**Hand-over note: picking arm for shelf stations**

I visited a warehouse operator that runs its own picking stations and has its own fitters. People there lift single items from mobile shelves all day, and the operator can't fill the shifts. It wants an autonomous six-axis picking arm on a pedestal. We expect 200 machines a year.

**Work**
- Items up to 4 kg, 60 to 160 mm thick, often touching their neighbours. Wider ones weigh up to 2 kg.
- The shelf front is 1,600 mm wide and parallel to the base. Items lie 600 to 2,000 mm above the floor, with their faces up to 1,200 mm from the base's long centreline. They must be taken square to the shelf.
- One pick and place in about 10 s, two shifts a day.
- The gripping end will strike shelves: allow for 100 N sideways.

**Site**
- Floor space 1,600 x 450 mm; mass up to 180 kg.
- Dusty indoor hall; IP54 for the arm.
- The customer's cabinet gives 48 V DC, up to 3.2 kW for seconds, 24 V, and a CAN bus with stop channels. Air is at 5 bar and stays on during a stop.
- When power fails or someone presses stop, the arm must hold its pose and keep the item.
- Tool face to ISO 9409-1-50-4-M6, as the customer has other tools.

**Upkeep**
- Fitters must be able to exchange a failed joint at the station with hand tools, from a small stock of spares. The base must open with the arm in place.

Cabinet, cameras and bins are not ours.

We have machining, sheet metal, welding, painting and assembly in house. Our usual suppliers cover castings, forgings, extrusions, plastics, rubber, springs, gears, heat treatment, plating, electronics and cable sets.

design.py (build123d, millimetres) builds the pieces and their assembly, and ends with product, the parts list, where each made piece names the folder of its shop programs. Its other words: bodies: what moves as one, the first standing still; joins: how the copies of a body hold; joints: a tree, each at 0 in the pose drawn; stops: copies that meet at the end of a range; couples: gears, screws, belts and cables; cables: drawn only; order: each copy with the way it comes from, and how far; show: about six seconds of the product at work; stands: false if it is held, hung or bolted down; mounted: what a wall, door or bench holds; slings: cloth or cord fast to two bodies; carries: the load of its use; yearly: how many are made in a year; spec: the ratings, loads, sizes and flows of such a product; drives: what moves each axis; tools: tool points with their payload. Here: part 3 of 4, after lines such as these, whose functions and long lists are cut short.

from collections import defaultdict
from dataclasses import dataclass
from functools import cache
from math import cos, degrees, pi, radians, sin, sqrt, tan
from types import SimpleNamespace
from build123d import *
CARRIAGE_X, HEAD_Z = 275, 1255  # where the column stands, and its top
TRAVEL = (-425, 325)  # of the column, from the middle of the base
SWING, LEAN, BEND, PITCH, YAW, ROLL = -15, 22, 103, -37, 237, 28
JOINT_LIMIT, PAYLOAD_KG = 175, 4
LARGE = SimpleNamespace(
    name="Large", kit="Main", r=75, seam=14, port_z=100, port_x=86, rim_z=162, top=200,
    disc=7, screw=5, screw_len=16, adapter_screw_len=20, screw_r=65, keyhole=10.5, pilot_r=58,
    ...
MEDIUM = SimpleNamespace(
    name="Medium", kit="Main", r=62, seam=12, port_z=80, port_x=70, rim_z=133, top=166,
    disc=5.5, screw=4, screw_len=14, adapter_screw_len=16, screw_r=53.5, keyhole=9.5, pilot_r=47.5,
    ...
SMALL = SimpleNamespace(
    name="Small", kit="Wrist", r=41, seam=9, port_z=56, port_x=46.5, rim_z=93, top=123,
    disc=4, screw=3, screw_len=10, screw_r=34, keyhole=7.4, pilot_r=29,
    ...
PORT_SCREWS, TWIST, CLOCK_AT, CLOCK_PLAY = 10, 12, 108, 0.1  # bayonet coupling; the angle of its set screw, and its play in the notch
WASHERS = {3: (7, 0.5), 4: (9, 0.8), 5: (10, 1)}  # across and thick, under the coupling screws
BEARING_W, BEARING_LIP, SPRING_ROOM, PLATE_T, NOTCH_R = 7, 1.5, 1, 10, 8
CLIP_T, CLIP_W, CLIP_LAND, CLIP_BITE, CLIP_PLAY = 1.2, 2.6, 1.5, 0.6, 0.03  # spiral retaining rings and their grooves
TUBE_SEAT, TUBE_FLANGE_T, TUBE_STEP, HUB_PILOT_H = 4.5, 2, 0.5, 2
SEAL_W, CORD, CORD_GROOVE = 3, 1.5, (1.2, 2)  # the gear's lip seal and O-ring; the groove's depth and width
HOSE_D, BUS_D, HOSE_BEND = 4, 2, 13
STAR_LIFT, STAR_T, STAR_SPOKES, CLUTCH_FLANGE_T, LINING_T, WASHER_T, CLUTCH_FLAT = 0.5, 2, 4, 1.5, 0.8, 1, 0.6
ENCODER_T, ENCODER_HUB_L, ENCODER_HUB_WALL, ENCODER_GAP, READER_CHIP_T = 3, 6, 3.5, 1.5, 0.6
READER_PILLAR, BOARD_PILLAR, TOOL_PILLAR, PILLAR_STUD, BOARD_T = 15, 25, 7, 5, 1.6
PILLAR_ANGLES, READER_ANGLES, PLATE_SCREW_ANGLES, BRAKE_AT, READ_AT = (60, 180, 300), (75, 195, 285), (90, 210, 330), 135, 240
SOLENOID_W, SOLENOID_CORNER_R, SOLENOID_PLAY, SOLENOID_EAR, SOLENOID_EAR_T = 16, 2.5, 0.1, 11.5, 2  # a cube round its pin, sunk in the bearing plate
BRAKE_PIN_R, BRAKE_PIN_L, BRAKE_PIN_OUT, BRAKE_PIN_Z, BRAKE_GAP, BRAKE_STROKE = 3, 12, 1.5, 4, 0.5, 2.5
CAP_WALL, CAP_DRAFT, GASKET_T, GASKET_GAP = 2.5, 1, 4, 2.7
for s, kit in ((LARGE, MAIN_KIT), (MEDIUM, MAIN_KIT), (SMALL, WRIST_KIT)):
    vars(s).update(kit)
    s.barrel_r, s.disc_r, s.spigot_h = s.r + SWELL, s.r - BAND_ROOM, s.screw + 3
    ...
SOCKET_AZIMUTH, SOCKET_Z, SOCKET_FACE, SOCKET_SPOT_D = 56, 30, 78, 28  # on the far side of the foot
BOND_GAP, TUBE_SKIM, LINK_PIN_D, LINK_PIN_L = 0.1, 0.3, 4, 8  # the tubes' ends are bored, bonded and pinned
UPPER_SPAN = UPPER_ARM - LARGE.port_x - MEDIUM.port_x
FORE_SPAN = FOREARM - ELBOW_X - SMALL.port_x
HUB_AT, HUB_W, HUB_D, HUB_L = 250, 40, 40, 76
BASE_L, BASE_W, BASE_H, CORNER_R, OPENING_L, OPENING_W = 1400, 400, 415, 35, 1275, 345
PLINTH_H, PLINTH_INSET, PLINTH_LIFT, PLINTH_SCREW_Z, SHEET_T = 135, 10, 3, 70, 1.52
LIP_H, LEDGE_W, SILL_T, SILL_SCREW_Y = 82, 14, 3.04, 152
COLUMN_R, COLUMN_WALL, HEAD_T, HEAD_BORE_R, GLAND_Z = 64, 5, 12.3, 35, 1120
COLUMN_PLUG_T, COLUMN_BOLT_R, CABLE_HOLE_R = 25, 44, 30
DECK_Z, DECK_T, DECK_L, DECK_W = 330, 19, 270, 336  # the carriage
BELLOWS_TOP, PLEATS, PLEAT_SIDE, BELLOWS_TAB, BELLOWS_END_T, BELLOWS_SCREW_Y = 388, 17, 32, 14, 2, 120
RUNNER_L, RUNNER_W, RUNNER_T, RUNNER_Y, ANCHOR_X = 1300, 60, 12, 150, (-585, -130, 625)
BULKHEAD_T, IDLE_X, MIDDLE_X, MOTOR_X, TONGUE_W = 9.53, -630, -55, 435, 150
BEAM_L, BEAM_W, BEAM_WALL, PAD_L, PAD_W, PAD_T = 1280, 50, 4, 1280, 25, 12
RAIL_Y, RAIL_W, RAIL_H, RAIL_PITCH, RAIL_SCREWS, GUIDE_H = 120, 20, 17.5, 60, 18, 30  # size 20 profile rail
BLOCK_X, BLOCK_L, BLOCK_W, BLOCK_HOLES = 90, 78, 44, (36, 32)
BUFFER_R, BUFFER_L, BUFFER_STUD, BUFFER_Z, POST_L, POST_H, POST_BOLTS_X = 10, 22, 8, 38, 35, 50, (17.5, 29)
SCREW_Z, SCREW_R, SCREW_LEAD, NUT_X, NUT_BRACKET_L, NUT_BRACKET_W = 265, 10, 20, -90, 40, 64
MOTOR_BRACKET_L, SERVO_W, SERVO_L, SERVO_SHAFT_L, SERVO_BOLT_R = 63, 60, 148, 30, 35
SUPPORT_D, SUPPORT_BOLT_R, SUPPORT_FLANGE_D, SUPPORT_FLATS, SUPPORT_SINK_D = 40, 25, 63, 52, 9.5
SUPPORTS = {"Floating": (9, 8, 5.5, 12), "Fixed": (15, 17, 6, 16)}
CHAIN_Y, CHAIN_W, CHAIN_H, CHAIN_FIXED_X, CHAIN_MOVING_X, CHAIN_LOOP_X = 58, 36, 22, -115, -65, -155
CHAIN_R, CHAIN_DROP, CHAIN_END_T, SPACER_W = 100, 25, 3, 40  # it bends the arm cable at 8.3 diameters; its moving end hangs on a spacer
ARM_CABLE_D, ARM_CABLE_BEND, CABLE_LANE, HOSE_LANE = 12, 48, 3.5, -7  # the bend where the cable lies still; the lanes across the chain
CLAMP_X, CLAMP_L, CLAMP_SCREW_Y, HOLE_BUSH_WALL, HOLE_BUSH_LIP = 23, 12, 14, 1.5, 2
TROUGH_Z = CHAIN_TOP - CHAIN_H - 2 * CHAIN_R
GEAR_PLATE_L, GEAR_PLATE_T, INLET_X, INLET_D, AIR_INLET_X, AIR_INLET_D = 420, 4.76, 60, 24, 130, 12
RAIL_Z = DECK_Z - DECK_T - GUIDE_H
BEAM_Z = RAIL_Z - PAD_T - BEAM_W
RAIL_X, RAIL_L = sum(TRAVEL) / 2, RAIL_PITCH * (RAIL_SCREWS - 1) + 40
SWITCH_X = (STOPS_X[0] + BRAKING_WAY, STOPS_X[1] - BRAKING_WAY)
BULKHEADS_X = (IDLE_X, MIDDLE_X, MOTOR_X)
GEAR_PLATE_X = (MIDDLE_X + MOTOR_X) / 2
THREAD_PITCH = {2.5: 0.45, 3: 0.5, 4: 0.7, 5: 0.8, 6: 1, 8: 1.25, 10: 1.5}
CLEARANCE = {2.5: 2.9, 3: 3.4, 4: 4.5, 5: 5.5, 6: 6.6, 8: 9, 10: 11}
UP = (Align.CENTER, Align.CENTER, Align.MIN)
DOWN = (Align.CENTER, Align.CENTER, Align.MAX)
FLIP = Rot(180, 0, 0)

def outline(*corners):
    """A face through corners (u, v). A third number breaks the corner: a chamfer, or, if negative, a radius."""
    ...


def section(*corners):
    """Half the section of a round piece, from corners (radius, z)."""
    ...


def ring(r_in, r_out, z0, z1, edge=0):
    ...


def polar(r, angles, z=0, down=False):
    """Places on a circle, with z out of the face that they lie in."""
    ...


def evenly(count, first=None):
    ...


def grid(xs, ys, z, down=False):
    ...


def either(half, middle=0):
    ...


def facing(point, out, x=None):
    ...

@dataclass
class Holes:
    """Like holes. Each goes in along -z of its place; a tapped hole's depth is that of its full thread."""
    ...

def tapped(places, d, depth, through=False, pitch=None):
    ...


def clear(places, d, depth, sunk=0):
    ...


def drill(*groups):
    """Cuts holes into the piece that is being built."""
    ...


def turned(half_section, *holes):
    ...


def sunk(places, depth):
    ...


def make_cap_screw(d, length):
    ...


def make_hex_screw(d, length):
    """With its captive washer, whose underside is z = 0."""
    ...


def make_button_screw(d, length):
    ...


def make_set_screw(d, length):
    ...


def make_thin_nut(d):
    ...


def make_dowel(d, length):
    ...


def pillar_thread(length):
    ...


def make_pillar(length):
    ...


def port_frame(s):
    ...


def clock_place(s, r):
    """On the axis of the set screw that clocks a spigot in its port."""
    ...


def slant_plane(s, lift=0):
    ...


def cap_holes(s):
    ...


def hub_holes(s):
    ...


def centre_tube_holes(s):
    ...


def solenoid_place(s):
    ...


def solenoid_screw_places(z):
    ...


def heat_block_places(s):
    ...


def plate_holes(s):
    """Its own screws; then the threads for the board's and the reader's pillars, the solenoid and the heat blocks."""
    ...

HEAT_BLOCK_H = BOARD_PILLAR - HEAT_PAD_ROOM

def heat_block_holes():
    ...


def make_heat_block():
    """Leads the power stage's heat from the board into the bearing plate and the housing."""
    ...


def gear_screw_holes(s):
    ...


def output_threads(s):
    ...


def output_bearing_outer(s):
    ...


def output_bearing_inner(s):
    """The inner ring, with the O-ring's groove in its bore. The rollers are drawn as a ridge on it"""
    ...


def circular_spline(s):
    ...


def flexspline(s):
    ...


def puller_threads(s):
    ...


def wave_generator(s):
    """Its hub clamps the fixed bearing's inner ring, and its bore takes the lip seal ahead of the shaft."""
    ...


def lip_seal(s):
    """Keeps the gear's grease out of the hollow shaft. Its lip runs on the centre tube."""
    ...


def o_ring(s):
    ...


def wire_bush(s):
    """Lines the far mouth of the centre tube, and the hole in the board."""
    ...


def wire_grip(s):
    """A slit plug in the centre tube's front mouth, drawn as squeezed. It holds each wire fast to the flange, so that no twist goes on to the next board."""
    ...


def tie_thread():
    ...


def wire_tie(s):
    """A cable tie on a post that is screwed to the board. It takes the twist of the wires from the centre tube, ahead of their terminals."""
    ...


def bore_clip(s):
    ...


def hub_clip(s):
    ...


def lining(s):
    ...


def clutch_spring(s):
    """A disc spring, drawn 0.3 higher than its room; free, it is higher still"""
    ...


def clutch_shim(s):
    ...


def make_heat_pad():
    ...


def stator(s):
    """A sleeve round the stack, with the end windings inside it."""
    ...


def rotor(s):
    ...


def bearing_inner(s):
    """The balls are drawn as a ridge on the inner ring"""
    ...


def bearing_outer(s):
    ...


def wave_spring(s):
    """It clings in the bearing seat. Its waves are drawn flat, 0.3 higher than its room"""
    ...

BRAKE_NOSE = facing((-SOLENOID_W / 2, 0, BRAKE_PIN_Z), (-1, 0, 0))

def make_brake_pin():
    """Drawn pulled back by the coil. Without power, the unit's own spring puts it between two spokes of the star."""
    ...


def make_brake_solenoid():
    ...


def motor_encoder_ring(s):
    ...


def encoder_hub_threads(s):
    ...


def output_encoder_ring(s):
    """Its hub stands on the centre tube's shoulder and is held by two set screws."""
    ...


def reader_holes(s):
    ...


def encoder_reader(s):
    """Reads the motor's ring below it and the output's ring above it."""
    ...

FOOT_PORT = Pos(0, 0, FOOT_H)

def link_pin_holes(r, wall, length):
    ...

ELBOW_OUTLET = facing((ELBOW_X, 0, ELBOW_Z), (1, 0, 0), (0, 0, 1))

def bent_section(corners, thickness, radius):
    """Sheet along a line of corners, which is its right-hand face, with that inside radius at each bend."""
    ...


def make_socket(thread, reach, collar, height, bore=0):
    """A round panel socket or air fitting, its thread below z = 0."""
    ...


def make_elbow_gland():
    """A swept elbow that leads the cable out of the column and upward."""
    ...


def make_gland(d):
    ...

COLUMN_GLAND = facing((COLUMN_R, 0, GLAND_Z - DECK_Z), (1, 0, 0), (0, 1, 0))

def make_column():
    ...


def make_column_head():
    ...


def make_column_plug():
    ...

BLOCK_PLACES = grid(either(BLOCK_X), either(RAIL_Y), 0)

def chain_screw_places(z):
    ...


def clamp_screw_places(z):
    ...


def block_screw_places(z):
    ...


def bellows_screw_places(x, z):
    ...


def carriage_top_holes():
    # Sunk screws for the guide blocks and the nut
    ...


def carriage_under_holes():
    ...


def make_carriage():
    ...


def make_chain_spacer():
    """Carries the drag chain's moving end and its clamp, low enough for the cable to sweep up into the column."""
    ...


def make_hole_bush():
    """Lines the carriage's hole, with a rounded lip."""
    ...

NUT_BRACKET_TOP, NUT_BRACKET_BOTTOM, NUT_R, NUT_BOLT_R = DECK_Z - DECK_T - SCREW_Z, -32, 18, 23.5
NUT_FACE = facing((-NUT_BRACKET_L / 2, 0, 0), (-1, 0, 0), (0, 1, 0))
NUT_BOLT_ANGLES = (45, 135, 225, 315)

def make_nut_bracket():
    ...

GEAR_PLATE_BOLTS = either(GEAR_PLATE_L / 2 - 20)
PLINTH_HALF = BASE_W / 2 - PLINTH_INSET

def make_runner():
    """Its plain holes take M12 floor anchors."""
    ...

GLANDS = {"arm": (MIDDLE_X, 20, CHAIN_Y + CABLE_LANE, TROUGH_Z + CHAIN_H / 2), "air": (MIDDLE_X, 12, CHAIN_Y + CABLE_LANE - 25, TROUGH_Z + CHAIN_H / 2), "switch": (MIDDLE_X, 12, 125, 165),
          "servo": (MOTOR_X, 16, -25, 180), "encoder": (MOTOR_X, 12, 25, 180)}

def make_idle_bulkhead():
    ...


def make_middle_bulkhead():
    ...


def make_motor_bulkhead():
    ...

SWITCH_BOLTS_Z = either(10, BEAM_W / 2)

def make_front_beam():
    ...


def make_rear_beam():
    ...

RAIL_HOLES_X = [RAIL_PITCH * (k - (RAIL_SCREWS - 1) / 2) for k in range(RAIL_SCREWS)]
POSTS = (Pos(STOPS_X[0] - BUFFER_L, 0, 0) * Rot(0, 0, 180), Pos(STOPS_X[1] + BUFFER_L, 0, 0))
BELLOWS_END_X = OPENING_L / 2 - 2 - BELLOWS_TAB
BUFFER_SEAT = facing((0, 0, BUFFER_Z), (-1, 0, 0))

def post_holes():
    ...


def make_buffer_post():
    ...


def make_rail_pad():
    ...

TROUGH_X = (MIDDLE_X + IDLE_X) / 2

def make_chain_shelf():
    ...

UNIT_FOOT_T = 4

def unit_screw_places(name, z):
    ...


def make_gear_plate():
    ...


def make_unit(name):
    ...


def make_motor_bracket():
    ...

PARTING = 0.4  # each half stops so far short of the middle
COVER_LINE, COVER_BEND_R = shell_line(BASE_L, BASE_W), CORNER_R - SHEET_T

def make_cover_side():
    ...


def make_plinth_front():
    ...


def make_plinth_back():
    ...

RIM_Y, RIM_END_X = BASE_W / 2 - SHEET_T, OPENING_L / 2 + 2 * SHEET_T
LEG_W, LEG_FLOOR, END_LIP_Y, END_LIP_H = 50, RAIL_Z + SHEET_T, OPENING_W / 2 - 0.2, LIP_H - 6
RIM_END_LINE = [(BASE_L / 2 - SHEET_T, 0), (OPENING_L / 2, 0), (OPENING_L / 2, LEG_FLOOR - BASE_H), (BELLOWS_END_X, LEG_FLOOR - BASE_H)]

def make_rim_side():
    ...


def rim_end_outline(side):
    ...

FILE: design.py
def rim_end_hole(side):
    return Holes([Pos(BELLOWS_END_X + BELLOWS_TAB / 2, side * BELLOWS_SCREW_Y, LEG_FLOOR - BASE_H)], CLEARANCE[6], SHEET_T, through=True)


def rim_end(side):
    lip = bent_section([(RIM_END_X + 5, 0), RIM_END_LINE[1], (OPENING_L / 2, -END_LIP_H)], SHEET_T, SHEET_T)
    leg = bent_section([(OPENING_L / 2, 5 - END_LIP_H), *RIM_END_LINE[2:]], SHEET_T, SHEET_T)
    with BuildPart() as piece:
        extrude(rim_end_outline(side), amount=-SHEET_T)
        extrude(Plane.XZ.offset(-side * (END_LIP_Y + PARTING) / 2) * lip, amount=(END_LIP_Y - PARTING) / 2, both=True)
        extrude(Plane.XZ.offset(-side * BELLOWS_SCREW_Y) * leg, amount=LEG_W / 2, both=True)
        drill(rim_end_hole(side))
    return piece.part


def make_rim_end_right():
    return rim_end(-1)


def make_rim_end_left():
    return rim_end(1)


def sill_screw_places(z):
    return grid(BULKHEADS_X, either(SILL_SCREW_Y), z)


def sill_outline():
    """A flat strip inside a cover half's lower edge. Its lugs rest on the bulkheads."""
    with BuildSketch() as sketch:
        RectangleRounded(BASE_L - 2 * SHEET_T, 2 * RIM_Y, COVER_BEND_R)
        RectangleRounded(BASE_L - 60, OPENING_W + 4, 10, mode=Mode.SUBTRACT)
        with Locations(*grid(BULKHEADS_X, either(SILL_SCREW_Y + 14), 0)):
            RectangleRounded(30, 40, 4)
        with Locations(*sill_screw_places(0)):
            Circle(CLEARANCE[6] / 2, mode=Mode.SUBTRACT)
        with Locations((0, -BASE_W / 2 - PARTING)):
            Rectangle(BASE_L, BASE_W, mode=Mode.INTERSECT)
    return sketch.face()


def make_cover_sill():
    """The back half has the same piece, turned over."""
    with BuildPart() as piece:
        extrude(sill_outline(), amount=SILL_T)
    return piece.part


def make_bellows(length):
    """From the carriage's edge at x = 0 to the end of the opening, with an end plate and screw tabs at each end, and a strip that shuts the gap."""
    pitch, half, ledge = (length - 2 * BELLOWS_END_T) / PLEATS, DECK_W / 2 + 2, BASE_H - LIP_H + SHEET_T
    depth = sqrt(PLEAT_SIDE**2 - (pitch / 2) ** 2)
    folds = [(BELLOWS_END_T + k * pitch / 2, BELLOWS_TOP - depth * (k % 2 == 0)) for k in range(2 * PLEATS + 1)]
    with BuildPart() as piece:
        extrude(Plane.XZ * outline((folds[0][0], ledge), *folds, (folds[-1][0], ledge)), amount=half, both=True)
        extrude(Plane.XZ * outline((folds[0][0], ledge - 1), *((x, z - 1.2 * PLEAT_SIDE / (pitch / 2)) for x, z in folds), (folds[-1][0], ledge - 1)), amount=half - 1.5, both=True, mode=Mode.SUBTRACT)
        for x, way, floor in ((0, -1, DECK_Z), (length, 1, LEG_FLOOR)):
            with Locations((x - way * BELLOWS_END_T / 2, 0, ledge)):
                Box(BELLOWS_END_T, 2 * half, BELLOWS_TOP - depth - ledge, align=UP)
                with Locations(*bellows_screw_places(0, 0)):
                    Box(BELLOWS_END_T, PAD_W, ledge - floor, align=DOWN)
            with Locations(*bellows_screw_places(x + way * BELLOWS_TAB / 2, floor)):
                Box(BELLOWS_TAB, PAD_W, BELLOWS_END_T, align=UP)
            drill(clear(bellows_screw_places(x + way * BELLOWS_TAB / 2, floor + BELLOWS_END_T), 5, BELLOWS_END_T))
        with Locations((length + BELLOWS_TAB / 2, 0, ledge)):
            Box(BELLOWS_TAB, 2 * half, BELLOWS_END_T, align=UP)
        drill(Holes(bellows_screw_places(length + BELLOWS_TAB / 2, ledge + BELLOWS_END_T), 11, BELLOWS_END_T, through=True))
    return piece.part


# ================================================================ bought parts of the slide
def rail_holes():
    holes = clear(grid(RAIL_HOLES_X, [0], RAIL_H), 5, RAIL_H)
    holes.sink = (9.5, 8.5)
    return holes


def rail_outline(play=0):
    half = [(RAIL_W / 2 + play, 0), (RAIL_W / 2 + play, 5), (RAIL_W / 2 - 2.5 + play, 7.5), (RAIL_W / 2 - 2.5 + play, 11), (RAIL_W / 2 + play, 13.5), (RAIL_W / 2 + play, RAIL_H + play)]
    return Plane.YZ * outline(*half, *((-y, z) for y, z in half[::-1]))


def make_rail():
    with BuildPart() as piece:
        extrude(rail_outline(), amount=RAIL_L / 2, both=True)
        drill(rail_holes())
    return piece.part


def block_threads():
    return tapped(block_screw_places(GUIDE_H), 5, 6.5)


def make_guide_block():
    with BuildPart() as piece:
        with Locations((0, 0, GUIDE_H)):
            Box(BLOCK_L, BLOCK_W, GUIDE_H - 4.6, align=DOWN)
        extrude(rail_outline(0.05), amount=BLOCK_L, both=True, mode=Mode.SUBTRACT)
        drill(block_threads())
    return piece.part


def make_buffer():
    return turned(section((0, -BUFFER_STUD), (3, -BUFFER_STUD), (3, 0), (BUFFER_R, 0), (BUFFER_R, BUFFER_L, -2), (0, BUFFER_L)))


JOURNAL_R, LOCK_NUT_T = 7.5, 6
# Along the ball screw, from the motor bulkhead's middle.
SCREW_FROM, JOURNAL_END, SCREW_TO = IDLE_X - MOTOR_X - 16, 18, 33
SUPPORTS_AT = {"Floating": IDLE_X - MOTOR_X - BULKHEAD_T / 2, "Fixed": -BULKHEAD_T / 2}
LOCK_NUT_AT = SUPPORTS_AT["Fixed"] + SUPPORTS["Fixed"][1] - 1


def make_ball_screw():
    a, b = SUPPORTS_AT["Floating"] + SUPPORTS["Floating"][1] - 1, SUPPORTS_AT["Fixed"] - SUPPORTS["Fixed"][0] - 1
    return turned(section((0, SCREW_FROM), (JOURNAL_R + 0.005, SCREW_FROM, 0.5), (JOURNAL_R + 0.005, a), (SCREW_R, a), (SCREW_R, b), (JOURNAL_R + 0.005, b),
                          (JOURNAL_R + 0.005, LOCK_NUT_AT - 2), (JOURNAL_R, LOCK_NUT_AT - 2), (JOURNAL_R, JOURNAL_END), (6, JOURNAL_END), (6, SCREW_TO, 0.5), (0, SCREW_TO)))


def make_lock_nut():
    with BuildPart() as piece:
        with BuildSketch():
            Circle(11.5)
            Rectangle(21, 21, mode=Mode.INTERSECT)
            Circle(JOURNAL_R, mode=Mode.SUBTRACT)
        extrude(amount=LOCK_NUT_T)
    return piece.part


def make_ball_nut():
    return turned(section((SCREW_R + 0.05, -44), (NUT_R, -44, 0.5), (NUT_R, 0), (29, 0), (29, 10), (SCREW_R + 0.05, 10)), clear(polar(NUT_BOLT_R, NUT_BOLT_ANGLES, 10), 5, 10))


def support_holes(kind):
    flange_t, _, sink, _ = SUPPORTS[kind]
    return Holes(polar(SUPPORT_BOLT_R, evenly(4), flange_t), CLEARANCE[5], flange_t, through=True, sink=(SUPPORT_SINK_D, sink))


def make_support_housing(kind):
    (flange_t, pilot_l, _, _), r = SUPPORTS[kind], SUPPORT_FLANGE_D / 2
    with BuildPart() as piece:
        revolve(section((12.05, -pilot_l), (SUPPORT_D / 2, -pilot_l, 0.5), (SUPPORT_D / 2, 0), (r, 0), (r, flange_t, 0.5), (12.05, flange_t)), Axis.Z)
        Box(SUPPORT_FLATS, SUPPORT_FLATS, SUPPORT_FLANGE_D, mode=Mode.INTERSECT)
        drill(support_holes(kind))
    return piece.part


def make_support_sleeve(kind):
    flange_t, pilot_l, _, _ = SUPPORTS[kind]
    return turned(ring(JOURNAL_R, 12, 1 - pilot_l, flange_t + 1))


def make_coupling():
    with BuildPart() as piece:
        revolve(section((6, 0), (15, 0, 0.5), (15, 12), (13, 12), (13, 22), (15, 22), (15, 34, 0.5), (7, 34), (7, 17), (6, 17)), Axis.Z)
        with Locations((10, 0, 0), (10, 0, 23)):
            Box(12, 1, 11, align=UP, mode=Mode.SUBTRACT)
    return piece.part


SERVO_FLANGE_T = 8


def make_servo():
    with BuildPart() as piece:
        with BuildSketch():
            RectangleRounded(SERVO_W, SERVO_W, 4)
        extrude(amount=SERVO_L)
        with Locations(*polar(SERVO_BOLT_R + 5, evenly(4), SERVO_FLANGE_T)):
            Box(20, 20, SERVO_L, align=UP, mode=Mode.SUBTRACT)
        Cylinder(25, 3, align=DOWN)
        with Locations((0, 0, -3)):
            Cylinder(7.05, 60, align=UP, mode=Mode.SUBTRACT)
        with Locations((SERVO_W / 2 + 7, 0, 70), (SERVO_W / 2 + 7, 0, 120)):
            Box(14, 22, 24)
        drill(clear(polar(SERVO_BOLT_R, evenly(4), SERVO_FLANGE_T), 5, SERVO_FLANGE_T))
    return piece.part


def make_servo_shaft():
    return turned(section((0, -SERVO_SHAFT_L), (7, -SERVO_SHAFT_L, 0.5), (7, 56.9), (0, 56.9)))


SWITCH_W, SWITCH_T, SWITCH_TOP = 16, 10, DECK_Z - DECK_T - 2 - BEAM_Z


def switch_screw_places():
    return [facing((0, SWITCH_T, z), (0, 1, 0)) for z in SWITCH_BOLTS_Z]


def make_limit_switch():
    with BuildPart() as piece:
        with Locations((0, SWITCH_T / 2, 8)):
            Box(SWITCH_W, SWITCH_T, SWITCH_TOP - 8, align=UP)
        drill(clear(switch_screw_places(), 4, SWITCH_T))
    return piece.part


def make_chain_end():
    with BuildPart() as piece:
        with Locations((-5, 0, 0)):
            Box(40, CHAIN_W, CHAIN_END_T, align=UP)
        with Locations(*grid([-12], either((CHAIN_W - CHAIN_END_T) / 2), 0)):
            Box(26, CHAIN_END_T, CHAIN_H, align=UP)
        drill(clear(chain_screw_places(CHAIN_END_T), 4, CHAIN_END_T))
    return piece.part


def make_cable_clamp():
    """Its two halves are drawn as one, shut on cable and hose"""
    with BuildPart() as piece:
        with Locations((CLAMP_X, 0, 0)):
            Box(CLAMP_L, CHAIN_W, CHAIN_H, align=UP)
        for y, d in ((CABLE_LANE, ARM_CABLE_D), (HOSE_LANE, HOSE_D)):
            drill(Holes([facing((CLAMP_X + CLAMP_L / 2, y, CHAIN_H / 2), (1, 0, 0))], d, CLAMP_L, through=True))
        drill(clear(clamp_screw_places(CHAIN_H), 4, CHAIN_H))
    return piece.part


# ================================================================ where each copy stands
ORANGE, DARK, BLACK = "#f5841f paint", "#333437 paint", "black anodised"
PIECES, SHAPES, PLACES, BODIES = {}, {}, defaultdict(list), defaultdict(list)
JOINS, JOINTS, COUPLES, DRIVES, CABLES = [], [], [], [], []


def point(frame, *xyz):
    return [round(v, 3) for v in (frame * Pos(*(xyz or (0, 0, 0)))).position]


def way(frame, *xyz):
    return [round(v, 6) for v in (frame * Pos(*(xyz or (0, 0, 1)))).position - frame.position]


def made(name, make, material, finish, **more):
    PIECES[name], SHAPES[name] = {"folder": name.lower().replace(" ", "_"), "material": material, "finish": finish, **more}, make
    return name


def bought(name, sold_as, make, **more):
    PIECES[name], SHAPES[name] = {"bought": sold_as, **more}, make
    return name


def thread(male, d, pitch, z0, z1, frame=Pos()):
    return {"male": male, "d": d, "pitch": pitch, "from": point(frame, 0, 0, z0), "to": point(frame, 0, 0, z1)}


def threads(holes):
    return [thread(False, holes.d, holes.pitch, 0, -holes.depth, place) for place in holes.places]


def screw(d, length, kind="Cap"):
    norm, make = {"Cap": ("ISO4762", make_cap_screw), "Button": ("ISO7380", make_button_screw), "Set": ("ISO4026", make_set_screw)}[kind]
    return bought(f"{kind} screw M{d}x{length}", f"{norm} M{d}x{length}", lambda: make(d, length), finish="blackened steel")


def pillar(length):
    return bought(f"Pillar {length}", f"steel hexagon spacer M3 x {length}, male-female", lambda: make_pillar(length), material="steel", finish="zinc steel", grams=round(0.15 * length + 0.2, 1),
                  threads=[thread(True, 3, 0.5, 0, -PILLAR_STUD), thread(False, 3, 0.5, length, length - pillar_thread(length))])


def gland(d):
    if d == 20:
        return bought("Cable gland M20", "polyamide cable gland M20 x 1.5 for 6 to 12", lambda: make_gland(d), material="PA6", finish="black plastic", grams=10, threads=[thread(True, d, 1.5, 0, -8)])
    return bought(f"Cable gland M{d}", f"GLAND M{d}", lambda: make_gland(d), finish="black plastic")


def put(piece, body, frame, places=None):
    """Places one copy, or one at each of the places in that frame, and gives their names."""
    names = []
    for place in places or [Pos()]:
        PLACES[piece].append(frame * place)
        names.append(f"{piece}-{len(PLACES[piece])}")
    BODIES[body] += names
    return names


def step(copies, direction=None, travel=40, **more):
    return {"put": copies, **({"from": direction, "travel": travel} if direction else {}), **more}


def singly(copies, direction, travel=40):
    return [step([copy], direction, travel) for copy in copies]


def group(name, steps, direction, travel, **more):
    return [{"group": name, "steps": steps}, step([f"@{name}"], direction, travel, **more)]


def join(how, first, *others):
    JOINS.extend([a, b, how] for a in first for copies in others for b in copies)

def cable(d, finish, *through):
    CABLES.append({"d": d, "finish": finish, "through": list(through)})


def via(body, frame, xyz, direction):
    return [body, point(frame, *xyz), way(frame, *direction)]


def reverse(path):
    return [[body, at, [-v for v in direction]] for body, at, direction in path[::-1]]


X, Y, Z, NX, NY, NZ = (1, 0, 0), (0, 1, 0), (0, 0, 1), (-1, 0, 0), (0, -1, 0), (0, 0, -1)
WORLD = Pos()
ALONG = facing((0, 0, 0), X, Y)  # turns a piece's z along the base, and its y upward

# The chain of frames. SEAT[n] is the port that takes joint n's flange, MODULE[n] its housing.
CARRIAGE = Pos(CARRIAGE_X, 0, 0)
FOOT = CARRIAGE * Pos(0, 0, HEAD_Z) * Rot(0, 0, SOCKET_AZIMUTH)
SEAT, MODULE = {1: FOOT * FOOT_PORT}, {}
MODULE[1] = SEAT[1] * Rot(0, 0, 90 + SWING - SOCKET_AZIMUTH)
SEAT[2] = MODULE[1] * port_frame(LARGE)
MODULE[2] = SEAT[2] * Rot(0, 0, -LEAN)
UPPER_ROOT = MODULE[2] * port_frame(LARGE)
UPPER_TIP = UPPER_ROOT * Pos(0, 0, UPPER_SPAN) * FLIP
MODULE[3] = UPPER_TIP * port_frame(MEDIUM).inverse()
SEAT[3] = MODULE[3] * Rot(0, 0, 180 + BEND)
ELBOW = SEAT[3] * FLIP
FORE_ROOT = ELBOW * ELBOW_OUTLET
FORE_TIP = FORE_ROOT * Pos(0, 0, FORE_SPAN) * FLIP
MODULE[4] = FORE_TIP * port_frame(SMALL).inverse()
SEAT[4] = MODULE[4] * Rot(0, 0, PITCH - 90)
MODULE[5] = SEAT[4] * port_frame(SMALL).inverse()
SEAT[5] = MODULE[5] * Rot(0, 0, YAW)
MODULE[6] = SEAT[5] * port_frame(SMALL).inverse()
SEAT[6] = MODULE[6] * Rot(0, 0, ROLL)
TOOL = SEAT[6] * FLIP
HUB = TOOL * Pos(0, 0, HUB_AT)
LINKS = ["carriage", "shoulder", "upper arm", "forearm", "wrist 1", "wrist 2", "tool"]
SIZE_OF = {1: LARGE, 2: LARGE, 3: MEDIUM, 4: SMALL, 5: SMALL, 6: SMALL}
ANGLE_OF = {1: SWING, 2: -LEAN, 3: BEND, 4: PITCH, 5: YAW - 180, 6: ROLL}
# Motor (N m rated), joint (N m rated and peak, degrees a second), and grams of the five gear parts, stator and rotor.
# All motors are wound for 0.17 N m/A, 3,300 rpm at 48 V. The gears pass on 70 to 75%. J1 and J2 are rated by their motor plugs' 15 A.
# The rated torques lie under the gears' limits for average torque, 281, 140 and 51 N m.
RATINGS = {"Large": (3.9, 230, 459, 150, (1000, 900, 720, 110, 230), 900, 260),
           "Medium": (1.43, 128, 217, 150, (460, 420, 380, 55, 95), 290, 110),
           "Small": (0.54, 38, 70, 180, (150, 140, 115, 20, 35), 105, 35)}


def housing_link(n):
    """J1 and J2 stand on their flanges; from J3 on, the flange turns."""
    return LINKS[n if n <= 2 else n - 1]


def flange_link(n):
    return LINKS[n - 1 if n <= 2 else n]


def lay_frame():
    steel, ahead = "mild steel S235", [ALONG * Pos(0, 0, x - BULKHEAD_T / 2) for x in BULKHEADS_X]
    runners = put(made("Runner", make_runner, steel, DARK), "base", WORLD, grid([0], either(RUNNER_Y), 0))
    idle = put(made("Idle bulkhead", make_idle_bulkhead, steel, DARK), "base", ahead[0])
    middle = put(made("Middle bulkhead", make_middle_bulkhead, steel, DARK), "base", ahead[1])
    motor = put(made("Motor bulkhead", make_motor_bulkhead, steel, DARK), "base", ahead[2])
    shelf = put(made("Chain shelf", make_chain_shelf, steel, DARK), "base", Pos(TROUGH_X, CHAIN_Y, TROUGH_Z))
    beams = put(made("Front beam", make_front_beam, steel, DARK), "base", Pos(0, -RAIL_Y, BEAM_Z)) + put(made("Rear beam", make_rear_beam, steel, DARK), "base", Pos(0, RAIL_Y, BEAM_Z))
    pads = put(made("Rail pad", make_rail_pad, steel, DARK), "base", WORLD, grid([0], either(RAIL_Y), RAIL_Z - PAD_T))
    join("weld", idle + middle + motor, runners, beams)  # MAG fillets
    join("weld", shelf, idle, middle)
    JOINS.extend([pad, under, "weld"] for pad, under in zip(pads, beams))  # stitched
    glands = [put(gland(d), "base", facing((x + BULKHEAD_T / 2, y, z), X))[0] for x, d, y, z in GLANDS.values()]
    return [step(runners[:1]), step(idle + middle + motor, Z), step(runners[1:], Y, 80), step(shelf, Y, 200), step(beams, Z, 100), step(pads, Z), step(glands, X)]


def lay_slide():
    guide, screw_set = "profile rail guide size 20", f"ball screw {2 * SCREW_R} x {SCREW_LEAD}"
    rail_frames = grid([RAIL_X], either(RAIL_Y), RAIL_Z)
    rails = put(bought("Rail", guide, make_rail, material="steel", finish="steel", grams=2340), "base", WORLD, rail_frames)
    blocks = put(bought("Guide block", guide, make_guide_block, material="steel", finish="steel", grams=300, threads=threads(block_threads())), "carriage", CARRIAGE * Pos(0, 0, RAIL_Z), BLOCK_PLACES)
    order = [step(rails, Z), step(put(screw(5, 16), "base", WORLD, [f * p for f in rail_frames for p in sunk(rail_holes().places, rail_holes().sink[1])]), Z), step(blocks, X, 320)]
    posts = [pad * post for post in POSTS for pad in grid([0], either(RAIL_Y), RAIL_Z)]
    buffer = bought("Buffer", "polyurethane buffer 20 x 22 with M6 stud, 6 J", make_buffer, material="polyurethane", finish="black rubber", grams=12, threads=[thread(True, 6, 1, 0, -BUFFER_STUD)])
    order += [step(put(made("Buffer post", make_buffer_post, "mild steel S235", "blackened steel"), "base", WORLD, posts), Z),
              step(put(screw(6, 60), "base", WORLD, [post * p for post in posts for p in post_holes()[0].places]), Z, 80),
              *(step(put(buffer, "base", post * BUFFER_SEAT), way(post * BUFFER_SEAT), 20) for post in posts)]

    axis = Pos(MOTOR_X, 0, SCREW_Z) * ALONG
    bracket_at = CARRIAGE * Pos(NUT_X, 0, SCREW_Z)
    ball_screw = put(bought("Ball screw", screw_set, make_ball_screw, material="steel", finish="steel", grams=2530,
                            threads=[thread(True, 2 * JOURNAL_R, 1, JOURNAL_END, LOCK_NUT_AT - 2)]), "ball screw", axis)
    nut = put(bought("Ball nut", screw_set, make_ball_nut, material="steel", finish="steel", grams=380), "carriage", bracket_at * NUT_FACE)
    bracket = put(made("Nut bracket", make_nut_bracket, "aluminium 6061-T6", "anodised aluminium"), "carriage", bracket_at)
    drive = [step(ball_screw + nut), step(bracket, X, 400), step(put(screw(5, 20), "carriage", bracket_at * NUT_FACE, polar(NUT_BOLT_R, NUT_BOLT_ANGLES, 10)), NX)]
    units = []
    for kind, sold_as, grams in (("Floating", "ball screw flange support FF15, floating bearing", 170), ("Fixed", "ball screw flange support FK15, paired angular contact bearing", 330)):
        frame, holes = axis * Pos(0, 0, SUPPORTS_AT[kind]) * FLIP, support_holes(kind)
        case = put(bought(f"{kind} bearing housing", sold_as, lambda kind=kind: make_support_housing(kind), material="steel", finish="blackened steel", grams=grams), "base", frame)
        sleeve = put(bought(f"{kind} bearing sleeve", sold_as, lambda kind=kind: make_support_sleeve(kind), material="steel", finish="steel", grams=grams // 5), "ball screw", frame)
        join("press", sleeve, ball_screw)
        units.append((case + sleeve, put(screw(5, SUPPORTS[kind][3]), "base", frame, sunk(holes.places, holes.sink[1]))))
    lock = bought("Lock nut", "bearing lock nut M15 x 1, self-locking", make_lock_nut, material="steel", finish="blackened steel", grams=11, threads=[thread(False, 2 * JOURNAL_R, 1, 0, LOCK_NUT_T)])
    order += group("ball screw", drive + [step(units[1][0], X, 60), step(put(lock, "ball screw", axis * Pos(0, 0, LOCK_NUT_AT)), X)], None, 0, path=[[-25, 0, 0], [0, 0, 120]])
    order += [*singly(units[1][1], NX), step(units[0][0], NX, 50), step(units[0][1], NX)]

    face = axis * Pos(0, 0, BULKHEAD_T / 2 + MOTOR_BRACKET_L)
    servo_name = "servo motor 48 V 400 W, 60 square, 1.27 N m, with brake and absolute encoder"
    coupling = put(bought("Coupling", "disc coupling 12 / 14 with clamp hubs", make_coupling, material="aluminium", finish="aluminium", grams=55), "ball screw", axis * Pos(0, 0, JOURNAL_END + 1))
    servo = put(bought("Servo motor", servo_name, make_servo, material="aluminium", finish="black paint", grams=1650), "base", face)
    servo_shaft = put(bought("Servo shaft", servo_name, make_servo_shaft, material="steel", finish="steel", grams=95), "ball screw", face)
    join("clamp", coupling, ball_screw, servo_shaft)
    order += [step(coupling, X), step(put(made("Motor bracket", make_motor_bracket, "aluminium 6061-T6", "anodised aluminium"), "base", axis * Pos(0, 0, BULKHEAD_T / 2)), X, 60),
              step(servo + servo_shaft, X), step(put(screw(5, 80), "base", face, polar(SERVO_BOLT_R, evenly(4), SERVO_FLANGE_T)), X, 160)]
    JOINTS.append({"name": "slide", "type": "slide", "on": "base", "moves": "carriage", "at": [CARRIAGE_X, 0, RAIL_Z], "axis": X, "range": [x - CARRIAGE_X for x in TRAVEL]})
    JOINTS.append({"name": "ball screw", "type": "hinge", "on": "base", "moves": "ball screw", "at": point(axis), "axis": X})
    COUPLES.append({"follows": "ball screw", "drive": "slide", "ratio": -360 / SCREW_LEAD, "between": ball_screw + nut, "unit": True})
    DRIVES.append({"joint": "slide", "by": servo + servo_shaft, "rated": 360, "peak": 1080, "speed": 500, "brake": True})

    switches = grid(SWITCH_X, [RAIL_Y + BEAM_W / 2], BEAM_Z)
    order += [step(put(bought("Limit switch", "inductive proximity switch 24 V, 4 mm on all metals", make_limit_switch, material="plastic", finish="yellow plastic", grams=35), "base", WORLD, switches), Y),
              step(put(screw(4, 16), "base", WORLD, [f * p for f in switches for p in switch_screw_places()]), Y)]

    plate = Pos(GEAR_PLATE_X, 0, RUNNER_T)
    gear = [step(put(made("Gear plate", make_gear_plate, "mild steel S235", "zinc steel"), "base", plate))]
    sold = {"Servo driver": ("servo driver 48 V 400 W with safe torque off, CANopen", "dark grey plastic", 800), "Terminal block": ("fused terminal block 48 V 80 A: 25 A gG for the arm, 16 A for the slide, 2 A for the 24 V", "green plastic", 180),
            "Air valve": ("solenoid valve 3/2, 24 V 1 W, latching", "aluminium", 120), "Air filter": ("air filter regulator G1/8 with pressure switch 24 V, set to 4.5 bar, and with non-return valve and tee at its outlet", "aluminium", 320),
            "Air tank": ("aluminium air tank 1.2 l, 10 bar, on a foot strip", "aluminium", 500)}
    for name, (sold_as, finish, grams) in sold.items():
        gear += [step(put(bought(name, sold_as, lambda name=name: make_unit(name), material="aluminium" if finish == "aluminium" else "plastic", finish=finish, grams=grams), "base", plate * Pos(0, 0, GEAR_PLATE_T)), Z),
                 step(put(screw(4, 8), "base", plate, unit_screw_places(name, GEAR_PLATE_T + UNIT_FOOT_T)), Z)]
    order += group("gear plate", gear, NY, 420) + [step(put(screw(5, 12), "base", plate, grid(GEAR_PLATE_BOLTS, either(RUNNER_Y), GEAR_PLATE_T)), Z)]

    deck, turned_deck = CARRIAGE * Pos(0, 0, DECK_Z - DECK_T), CARRIAGE * Pos(0, 0, DECK_Z)
    column = put(made("Column", make_column, "mild steel S235", DARK), "carriage", turned_deck * Rot(0, 0, SOCKET_AZIMUTH))
    plug = put(made("Column plug", make_column_plug, "mild steel S235", DARK), "carriage", turned_deck)
    head = put(made("Column head", make_column_head, "mild steel S235", DARK), "carriage", FOOT * Pos(0, 0, -HEAD_T))
    join("weld", column, plug, head)  # MAG, all round
    elbow = bought("Elbow gland", "swept elbow cable gland M20 x 1.5, 90 degrees, with swivel thread", make_elbow_gland, material="PA6", finish="black plastic", grams=22, threads=[thread(True, 20, 1.5, 0, -6)])
    outlet = put(elbow, "carriage", turned_deck * Rot(0, 0, SOCKET_AZIMUTH) * COLUMN_GLAND)
    standing = [step(column), step(plug, NZ), step(head, Z), step(outlet, way(FOOT, *X)), step(put(made("Carriage", make_carriage, "aluminium 6061-T6", BLACK), "carriage", deck), NZ),
                step(put(screw(10, 30), "carriage", deck, sunk(carriage_under_holes()[0].places, 10.5)), NZ)]
    chain_end = bought("Drag chain end", f"end link for a drag chain 16 x 30, radius {CHAIN_R}", make_chain_end, material="PA6", finish="black plastic", grams=12)
    clamp = bought("Cable clamp", f"two-part strain relief clamp for {ARM_CABLE_D} and {HOSE_D}", make_cable_clamp, material="PA6", finish="black plastic", grams=8)
    fixed, spacer = Pos(CHAIN_FIXED_X, CHAIN_Y, TROUGH_Z), deck * Pos(CHAIN_MOVING_X, CHAIN_Y, 0) * FLIP
    moving, turned_round = spacer * Pos(0, 0, CHAIN_DROP), Pos(2 * CLAMP_X, 0, 0) * Rot(0, 0, 180)
    order += [step(put(chain_end, "base", fixed) + put(clamp, "base", fixed), Z),
              step(put(screw(4, 10), "base", fixed, chain_screw_places(CHAIN_END_T)) + put(screw(4, 30), "base", fixed, clamp_screw_places(CHAIN_H)), Z)]
    bush = put(bought("Hole bush", f"polyamide cable bush for a hole of {2 * CABLE_HOLE_R}", make_hole_bush, material="PA6", finish="black plastic", grams=8), "carriage", deck)
    join("press", bush, ["Carriage-1"])
    standing += [step(bush, NZ), step(put(made("Chain spacer", make_chain_spacer, "aluminium 6061-T6", "aluminium"), "carriage", spacer), NZ),
                 step(put(chain_end, "carriage", moving) + put(clamp, "carriage", moving * turned_round), NZ),
                 step(put(screw(4, 35), "carriage", moving, chain_screw_places(CHAIN_END_T)) + put(screw(4, 55), "carriage", moving, clamp_screw_places(CHAIN_H)), NZ, 70)]
    order += group("column", standing, Z, 60)
    top = carriage_top_holes()
    return order + [step(put(screw(5, 16), "carriage", deck, sunk(top[1].places, 8)), Z), step(put(screw(6, 20), "carriage", deck, sunk(top[2].places, 8)), Z)]


def lay_covers():
    sheet, both = "steel DC01", [Pos(), Rot(0, 0, 180)]
    low, high, order = Pos(0, 0, PLINTH_H), Pos(0, 0, BASE_H), []
    for name, out, turn, opposite, lying in (("front cover", NY, *both, Pos()), ("back cover", Y, *both[::-1], Pos(0, 0, SILL_T) * FLIP)):
        sill = put(made("Cover sill", make_cover_sill, sheet, ORANGE), "base", low * lying)
        side = put(made("Cover side", make_cover_side, sheet, ORANGE), "base", low * turn)
        rim = put(made("Rim side", make_rim_side, sheet, ORANGE), "base", high * opposite)
        ends = put(made("Rim end right", make_rim_end_right, sheet, ORANGE), "base", high * turn) + put(made("Rim end left", make_rim_end_left, sheet, ORANGE), "base", high * opposite)
        join("weld", side, sill, rim, ends)  # TIG, dressed flush
        join("weld", rim, ends)
        order += group(name, [step(sill), step(side, out), step(rim, Z, 100), step(ends, Z, 160)], out, 250)
    order += [step(put(screw(5, 10, "Button"), "base", low, sill_screw_places(SILL_T)), Z, 300)]
    for name, turn, sign in (("Long bellows", 180, -1), ("Short bellows", 0, 1)):
        root = CARRIAGE_X + sign * DECK_L / 2
        frame, length = Pos(root, 0, 0) * Rot(0, 0, turn), BELLOWS_END_X - sign * root
        pleated = bought(name, f"way cover bellows 340 wide, {PLEATS} pleats, coated fabric", lambda length=length: make_bellows(length), material="fabric", finish="#38393b fabric", grams=900)
        order += [step(put(pleated, "base", frame), Z, 160),
                  step(put(screw(5, 10, "Button"), "carriage", frame, bellows_screw_places(-BELLOWS_TAB / 2, DECK_Z + BELLOWS_END_T)), Z),
                  step(put(screw(5, 10, "Button"), "base", frame, bellows_screw_places(length + BELLOWS_TAB / 2, LEG_FLOOR + BELLOWS_END_T)), Z)]
    wall = [facing((x, PLINTH_HALF, PLINTH_SCREW_Z), Y) for x in (INLET_X, AIR_INLET_X)]
    rear = [step(put(made("Plinth back", make_plinth_back, sheet, DARK), "base", Pos(0, 0, PLINTH_LIFT) * both[1]))]
    for frame, name, sold_as, d, pitch, bore in zip(wall, ("Supply socket", "Air inlet"), ("round hybrid panel socket M24, 2 poles for 48 V 80 A and 10 for signals", "bulkhead push-in fitting M12, 4 mm"), (INLET_D, AIR_INLET_D), (1.5, 1), (0, 4)):
        rear += [step(put(bought(name, sold_as, lambda d=d, bore=bore: make_socket(d, 14, d + 6, 9, bore), material="brass", finish="nickel", grams=2 * d, threads=[thread(True, d, pitch, 0, -14)]), "base", frame), Y),
                 step(put(bought(f"Nut M{d}", f"ISO4035 M{d}x{pitch}", lambda d=d: make_thin_nut(d)), "base", frame * Pos(0, 0, -SHEET_T) * FLIP), NY)]
    order += group("plinth back", rear, Y, 250) + [step(put(made("Plinth front", make_plinth_front, sheet, DARK), "base", Pos(0, 0, PLINTH_LIFT)), NY, 250)]
    return order + [step(put(screw(5, 10, "Button"), "base", WORLD, [facing((x, side[1] * PLINTH_HALF, PLINTH_SCREW_Z), side) for x in BULKHEADS_X]), side) for side in (Y, NY)]


def lay_module(n):
    """The steps that build joint n aside, and those that close it on the arm."""
    s, frame, seat, case, out, spin = SIZE_OF[n], MODULE[n], SEAT[n], housing_link(n), flange_link(n), f"J{n} rotor"
    size, kit, up, down = s.name, s.kit, way(frame), way(frame, *NZ)
    torque, rated, peak, speed, gear_grams, stator_grams, rotor_grams = RATINGS[size]
    level = lambda z: frame * Pos(0, 0, z)
    own = lambda part, material, finish, family=size, **more: made(f"{family} {part}", globals()[f"make_{family} {part}".lower().replace(" ", "_")], material, finish, **more)
    unit = lambda name, sold_as, make, grams, material="steel", finish="steel", **more: bought(name, sold_as, lambda: make(s), material=material, finish=finish, grams=grams, **more)

    shell = put(own("housing", "aluminium A356", ORANGE), case, frame)
    motor = f"frameless brushless motor {2 * s.stator_r:g} x {s.stack}, 48 V, {torque} N m"
    winding = put(unit(f"{size} stator", motor, stator, stator_grams, finish="copper"), case, frame)
    magnets = put(unit(f"{size} rotor", motor, rotor, rotor_grams), spin, frame)
    spindle = put(own("shaft", "alloy steel 42CrMo4", "steel"), spin, frame)
    seats = [Pos(0, 0, s.bearing_z), Pos(0, 0, s.plate_z)]  # both bearings are sealed; the front one is held both ways, the rear one floats on the wave spring
    inner = put(bought(f"Bearing {s.bearing} inner", f"BEARING {s.bearing}", lambda: bearing_inner(s)), spin, frame, seats)
    outer = put(bought(f"Bearing {s.bearing} outer", f"BEARING {s.bearing}", lambda: bearing_outer(s)), case, frame, seats)
    steps = [step(shell), step(winding, up, s.top)]
    steps += group(f"J{n} rotor", [step(spindle), step(magnets, down, 90), step([inner[1], outer[1]], up)], up, s.top)
    spring = put(unit(f"{kit} wave spring", f"wave spring washer for bearing {s.bearing}", wave_spring, 1, "spring steel", flexible=True), case, level(s.plate_z + BEARING_W - 0.3))
    plate = put(own("bearing plate", "aluminium 6061-T6", "aluminium"), case, level(s.plate_z))
    join("press", spring, plate)  # it only clings in the seat
    steps += group(f"J{n} plate", [step(plate), step(spring, down)], up, 70)
    bearing_clip = unit(f"{kit} bearing clip", f"spiral retaining ring for a bore of {2 * s.bearing_r:g}", bore_clip, 2.5, "spring steel", flexible=True)
    steps += [step(put(screw(s.plate_screw, s.plate_screw_len), case, level(s.plate_z), plate_holes(s)[0].places), up, 70),
              step([inner[0], outer[0]], down, 70), step(put(bearing_clip, case, level(s.bearing_z - CLIP_T)), in_place="opened")]

    # Both ends of the shaft are still bare. The brake hub is pressed on with the front end on the anvil, then the wave generator with the far end on it,
    # so that no pressing force passes through a bearing's balls. The rest of the gear slides over the wave generator.
    hub = put(own("brake hub", "steel C45", "blackened steel", kit), spin, level(s.clutch_z))
    reducer = f"strain wave reducer size {s.gear_size}, {s.ratio}:1, hollow, with sealed crossed roller bearing"
    reducer += f": the component set of 60 in rings of {2 * s.gear_r}, built to order" * (s is SMALL)
    parts = (("output bearing outer", output_bearing_outer, case, frame, {}), ("output bearing inner", output_bearing_inner, out, seat, {"threads": threads(output_threads(s))}),
             ("circular spline", circular_spline, case, frame, {}), ("flexspline", flexspline, out, seat, {}), ("wave generator", wave_generator, spin, frame, {"threads": threads(puller_threads(s))}))
    gear = [put(unit(f"{size} {part}", reducer, make, grams, **more), body, at)[0] for (part, make, body, at, more), grams in zip(parts, gear_grams)]
    seal = put(unit(f"{kit} lip seal", f"rotary shaft lip seal {2 * s.tube_r:g} x {2 * s.seat_r:g} x {SEAL_W}, NBR", lip_seal, 1.5, "rubber NBR", "black rubber"), spin, level(s.cam_z))
    cord = put(bought(f"{kit} O-ring", f"ORING {2 * s.tube_r:g}x{CORD}", lambda: o_ring(s), material="rubber NBR", finish="black rubber"), out, seat * Pos(0, 0, s.cord_z))
    tube = put(own("centre tube", "stainless steel 303", "stainless steel"), out, seat)
    join("press", seal, gear[4:])
    steps += [step(hub, up), step(gear[4:], down, 70), step(seal, down, 70), step(gear[:4], down, 60), step(cord, in_place="opened"),
              step(put(screw(s.gear_screw, s.gear_screw_len), case, frame, sunk(gear_screw_holes(s).places, gear_screw_holes(s).sink[1])), down, 60),
              step(put(own("flange", "aluminium 7075-T6", BLACK), out, seat), down),
              step(put(screw(s.hub_screw, s.hub_screw_len), out, seat, sunk(hub_holes(s).places, hub_holes(s).sink[1])), down),
              step(tube, down, s.top), step(put(screw(2.5, 6), out, seat, centre_tube_holes(s).places), down)]

    brake_star, brake_pin, bore = f"J{n} brake star", f"J{n} brake pin", f"{2 * s.sleeve_r:g}"
    linings = put(unit(f"{kit} brake lining", f"friction lining {bore} x {2 * s.clutch_r:g} x {LINING_T}", lining, 0.7, "bakelite", "brown plastic"), spin, frame, [Pos(0, 0, s.lining_z), Pos(0, 0, s.star_z + STAR_T)])
    star = put(own("brake star", "steel C45", "blackened steel", kit), brake_star, level(s.star_z))
    washer = put(own("pressure washer", "steel C45", "blackened steel", kit), spin, level(s.washer_z))
    disc_spring = f"disc spring for a shaft of {bore}, {s.spring_t} thick, cone {s.spring_cone} high, {s.clutch_newtons} N on the flat of its curve"
    load = put(unit(f"{size} clutch spring", disc_spring, clutch_spring, 0.5 if s is SMALL else 2.6, "spring steel", flexible=True), spin, level(s.washer_z + WASHER_T - 0.3))
    shim = put(unit(f"{size} clutch shim", f"shim ring for a shaft of {bore}, about {s.shim_t} thick, picked in steps of 0.05", clutch_shim, 1.6), spin, level(s.clip_z - s.shim_t))
    clip = put(unit(f"{kit} hub clip", f"spiral retaining ring for a shaft of {bore}", hub_clip, 2, "spring steel", flexible=True), spin, level(s.clip_z))
    brake = level(s.back) * solenoid_place(s)
    brake_name = "brake solenoid 8 V 1.6 W with thermal fuse, pulled in with 48 V; hardened plunger 6 in a cushioned guide, stroke 2.5, applied by a spring of 3 to 2 N"
    coil = put(bought("Brake solenoid", brake_name, make_brake_solenoid, material="steel", finish="zinc steel", grams=25), case, brake)
    pin = put(bought("Brake pin", brake_name, make_brake_pin, material="steel", finish="steel", grams=2.7), brake_pin, brake * BRAKE_NOSE)
    steps += [*singly(linings[:1] + star + linings[1:] + washer + load + shim, up), step(clip, in_place="opened"), step(coil + pin, up), step(put(screw(3, 6), case, brake, solenoid_screw_places(SOLENOID_EAR_T)), up)]

    # The reader has pillars of its own, apart from those of board and cap. The rings' run-out is calibrated out once the joint is built.
    encoder = f"dual magnetic encoder {2 * s.encoder_r}, 5 V supply, 3.3 V signals, incremental and absolute 19 bit"
    fast = put(unit(f"{kit} motor encoder ring", encoder + ", incremental ring", motor_encoder_ring, round(0.07 * (s.encoder_r**2 - s.seat_r**2)), finish="dark grey plastic"), spin, level(s.motor_ring_z))
    ring_at, hub_threads = seat * Pos(0, 0, s.output_ring_z), encoder_hub_threads(s)
    slow = put(unit(f"{kit} output encoder ring", encoder + ", absolute ring", output_encoder_ring, round(0.07 * (s.encoder_r**2 - s.tube_r**2)), finish="dark grey plastic", threads=threads(hub_threads)), out, ring_at)
    steps += [step(fast, up), step(put(pillar(READER_PILLAR), case, frame, polar(s.reader_pillar_r, READER_ANGLES, s.back)), up),
              step(put(unit(f"{kit} encoder reader", encoder + ", reader", encoder_reader, s.encoder_r // 2, "FR4", "green plastic"), case, level(s.reader_z)), up),
              step(put(screw(3, 6), case, level(s.reader_z), reader_holes(s).places), up), step(slow, up),
              *(step(put(screw(2.5, 4, "Set"), out, ring_at * p), way(ring_at * p), 8) for p in sunk(hub_threads.places, ENCODER_HUB_WALL - 4))]

    blocks = [level(s.back) * p for p in heat_block_places(s)]
    if blocks:
        sinks = put(made("Heat block", make_heat_block, "aluminium 6061-T6", "aluminium"), case, WORLD, blocks)
        gap_pad = bought("Heat pad", "self-adhesive thermal gap pad 12 x 24 x 1.25, 5 W/m K", make_heat_pad, material="silicone", finish="grey rubber", grams=1)
        steps += [step(sinks, up), step(put(screw(3, 25), case, WORLD, [b * p for b in blocks for p in sunk(heat_block_holes().places, heat_block_holes().sink[1])]), up)]
        pads = put(gap_pad, case, WORLD, [b * Pos(0, 0, HEAT_BLOCK_H) for b in blocks])
        JOINS.extend([pad, sink, "glue"] for pad, sink in zip(pads, sinks))
        steps.append(step(pads, up))
    posts = lambda length, z: step(put(pillar(length), case, frame, polar(s.pillar_r, PILLAR_ANGLES, z)), up)
    bush = unit(f"{kit} wire bush", f"polyamide end bush for a tube bore of {2 * s.tube_bore_r:g}", wire_bush, 0.5, "PA6", "grey plastic")
    grip = unit(f"{size} wire grip", f"slit strain relief plug for a bore of {2 * s.tube_bore_r:g}, with four holes", wire_grip, 1, "TPE", "black rubber")
    bushes = put(grip, out, seat * Pos(0, 0, TUBE_SEAT - TUBE_FLANGE_T) * FLIP) + put(bush, out, seat * Pos(0, 0, s.tube_end))
    tie = unit(f"{size} wire tie", f"cable tie for a bundle of {s.bundle_d}, on a stand-off M3", wire_tie, 0.6, "PA6", "white plastic", threads=threads(tie_thread()))
    tie_at = level(s.board_z) * Pos(*s.tie[:2], 0)
    fitted = [step(put(own("drive board", "FR4", "green plastic", kit), case, level(s.board_z))), step(put(tie, case, tie_at * Pos(0, 0, BOARD_T)), up), step(put(screw(3, 5, "Button"), case, tie_at * FLIP), down)]
    steps += [step(bushes[:1], down), step(bushes[1:], up), posts(BOARD_PILLAR, s.back), *group(f"J{n} board", fitted, up, 40), posts(s.top_pillar, s.board_z + BOARD_T)]
    join("press", winding, shell)  # shrunk in
    join("press", tube, bushes)
    join("glue", spindle, magnets, fast)
    join("press", spindle, inner, gear[4:], hub)

    JOINTS.append({"name": f"J{n}", "type": "hinge", "on": LINKS[n - 1], "moves": LINKS[n], "at": point(level(s.gear_z + s.race_w / 2)), "axis": up,
                   "range": [-JOINT_LIMIT - ANGLE_OF[n], JOINT_LIMIT - ANGLE_OF[n]]})
    JOINTS.append({"name": spin, "type": "hinge", "on": case, "moves": spin, "at": point(level(s.rotor_z)), "axis": up})
    JOINTS.append({"name": brake_star, "type": "hinge", "on": spin, "moves": brake_star, "at": point(level(s.star_z)), "axis": up, "holds_by": linings[1:] + star})
    JOINTS.append({"name": brake_pin, "type": "slide", "on": case, "moves": brake_pin, "at": point(brake * BRAKE_NOSE), "axis": way(brake * BRAKE_NOSE),
                   "range": [0, BRAKE_STROKE], "holds_by": coil + pin})
    COUPLES.append({"follows": spin, "drive": f"J{n}", "ratio": s.ratio if n <= 2 else -s.ratio, "between": [gear[4], gear[3]], "unit": True})
    DRIVES.append({"joint": f"J{n}", "by": winding + magnets, "rated": rated, "peak": peak, "speed": speed, "brake": True})
    return steps, [step(put(own("gasket", "foam", "black foam"), case, frame * slant_plane(s, (GASKET_GAP - GASKET_T) / 2).location), up, 70),
                   step(put(own("cap", "ABS", "#2b2c2e plastic"), case, frame), up, 70),
                   step(put(screw(3, s.cap_screw_len), case, frame, cap_holes(s).places), up)]


def standing_screws(s, body, port):
    """Their washers bridge the keyhole slots. At 6.5, 4 and 2.1 kN a screw they put 160, 120 and 100 MPa on the flange."""
    d, length, (_, washer_t) = s.screw, s.screw_len, WASHERS[s.screw]
    piece = bought(f"Hex screw M{d}x{length}", f"hexagon screw M{d} x {length}, 10.9, with a captive hardened washer, to ISO 10644", lambda: make_hex_screw(d, length),
                   material="steel", finish="blackened steel", threads=[thread(True, d, THREAD_PITCH[d], 0, washer_t - length)])
    return step(put(piece, body, port, polar(s.screw_r, evenly(PORT_SCREWS), s.disc)), way(port))


def clock_screw(s, body, port):
    length = {"Large": 16, "Medium": 16, "Small": 12}[s.name]
    place = port * clock_place(s, s.pilot_r - 2 + length)
    return step(put(screw(s.screw, length, "Set"), body, place), way(place))

def bayonet(name, steps, s, body, port, brings_port):
    """A group goes over the standing screws and is twisted. The set screw clocks it, and an open torque spanner tightens the screws through the seam; then the sliding ring and the band."""
    sign = -1 if brings_port else 1
    order = group(name, steps, way(port, 0, 0, sign), 30, turn={"at": point(port), "axis": way(port), "angle": -sign * TWIST})
    ring_name = made(f"{s.name} seam ring", globals()[f"make_{s.name.lower()}_seam_ring"], "acetal (POM)", "black plastic", flexible=True)
    slider, rubber = put(ring_name, body, port), put(made(f"{s.name} band", globals()[f"make_{s.name.lower()}_band"], "rubber EPDM", "black rubber"), body, port)
    join("clamp", rubber, slider)  # the band is stretched over the joint and grips by its own tension
    return order + [clock_screw(s, body, port), step(slider, in_place="opened"), step(rubber, in_place="opened")]


def link_pins(tube, body, frame, sizes):
    """They are driven in flush before the epoxy sets, and painted over."""
    dowel = bought("Link pin", f"ISO2338 {LINK_PIN_D}x{LINK_PIN_L}", lambda: make_dowel(LINK_PIN_D, LINK_PIN_L), finish=ORANGE)
    places = [frame * p for p in sunk(link_pin_holes(*sizes).places, LINK_PIN_L)]
    pins = put(dowel, body, WORLD, places)
    join("press", pins, tube)
    return [step([pin], way(place), 15) for pin, place in zip(pins, places)]
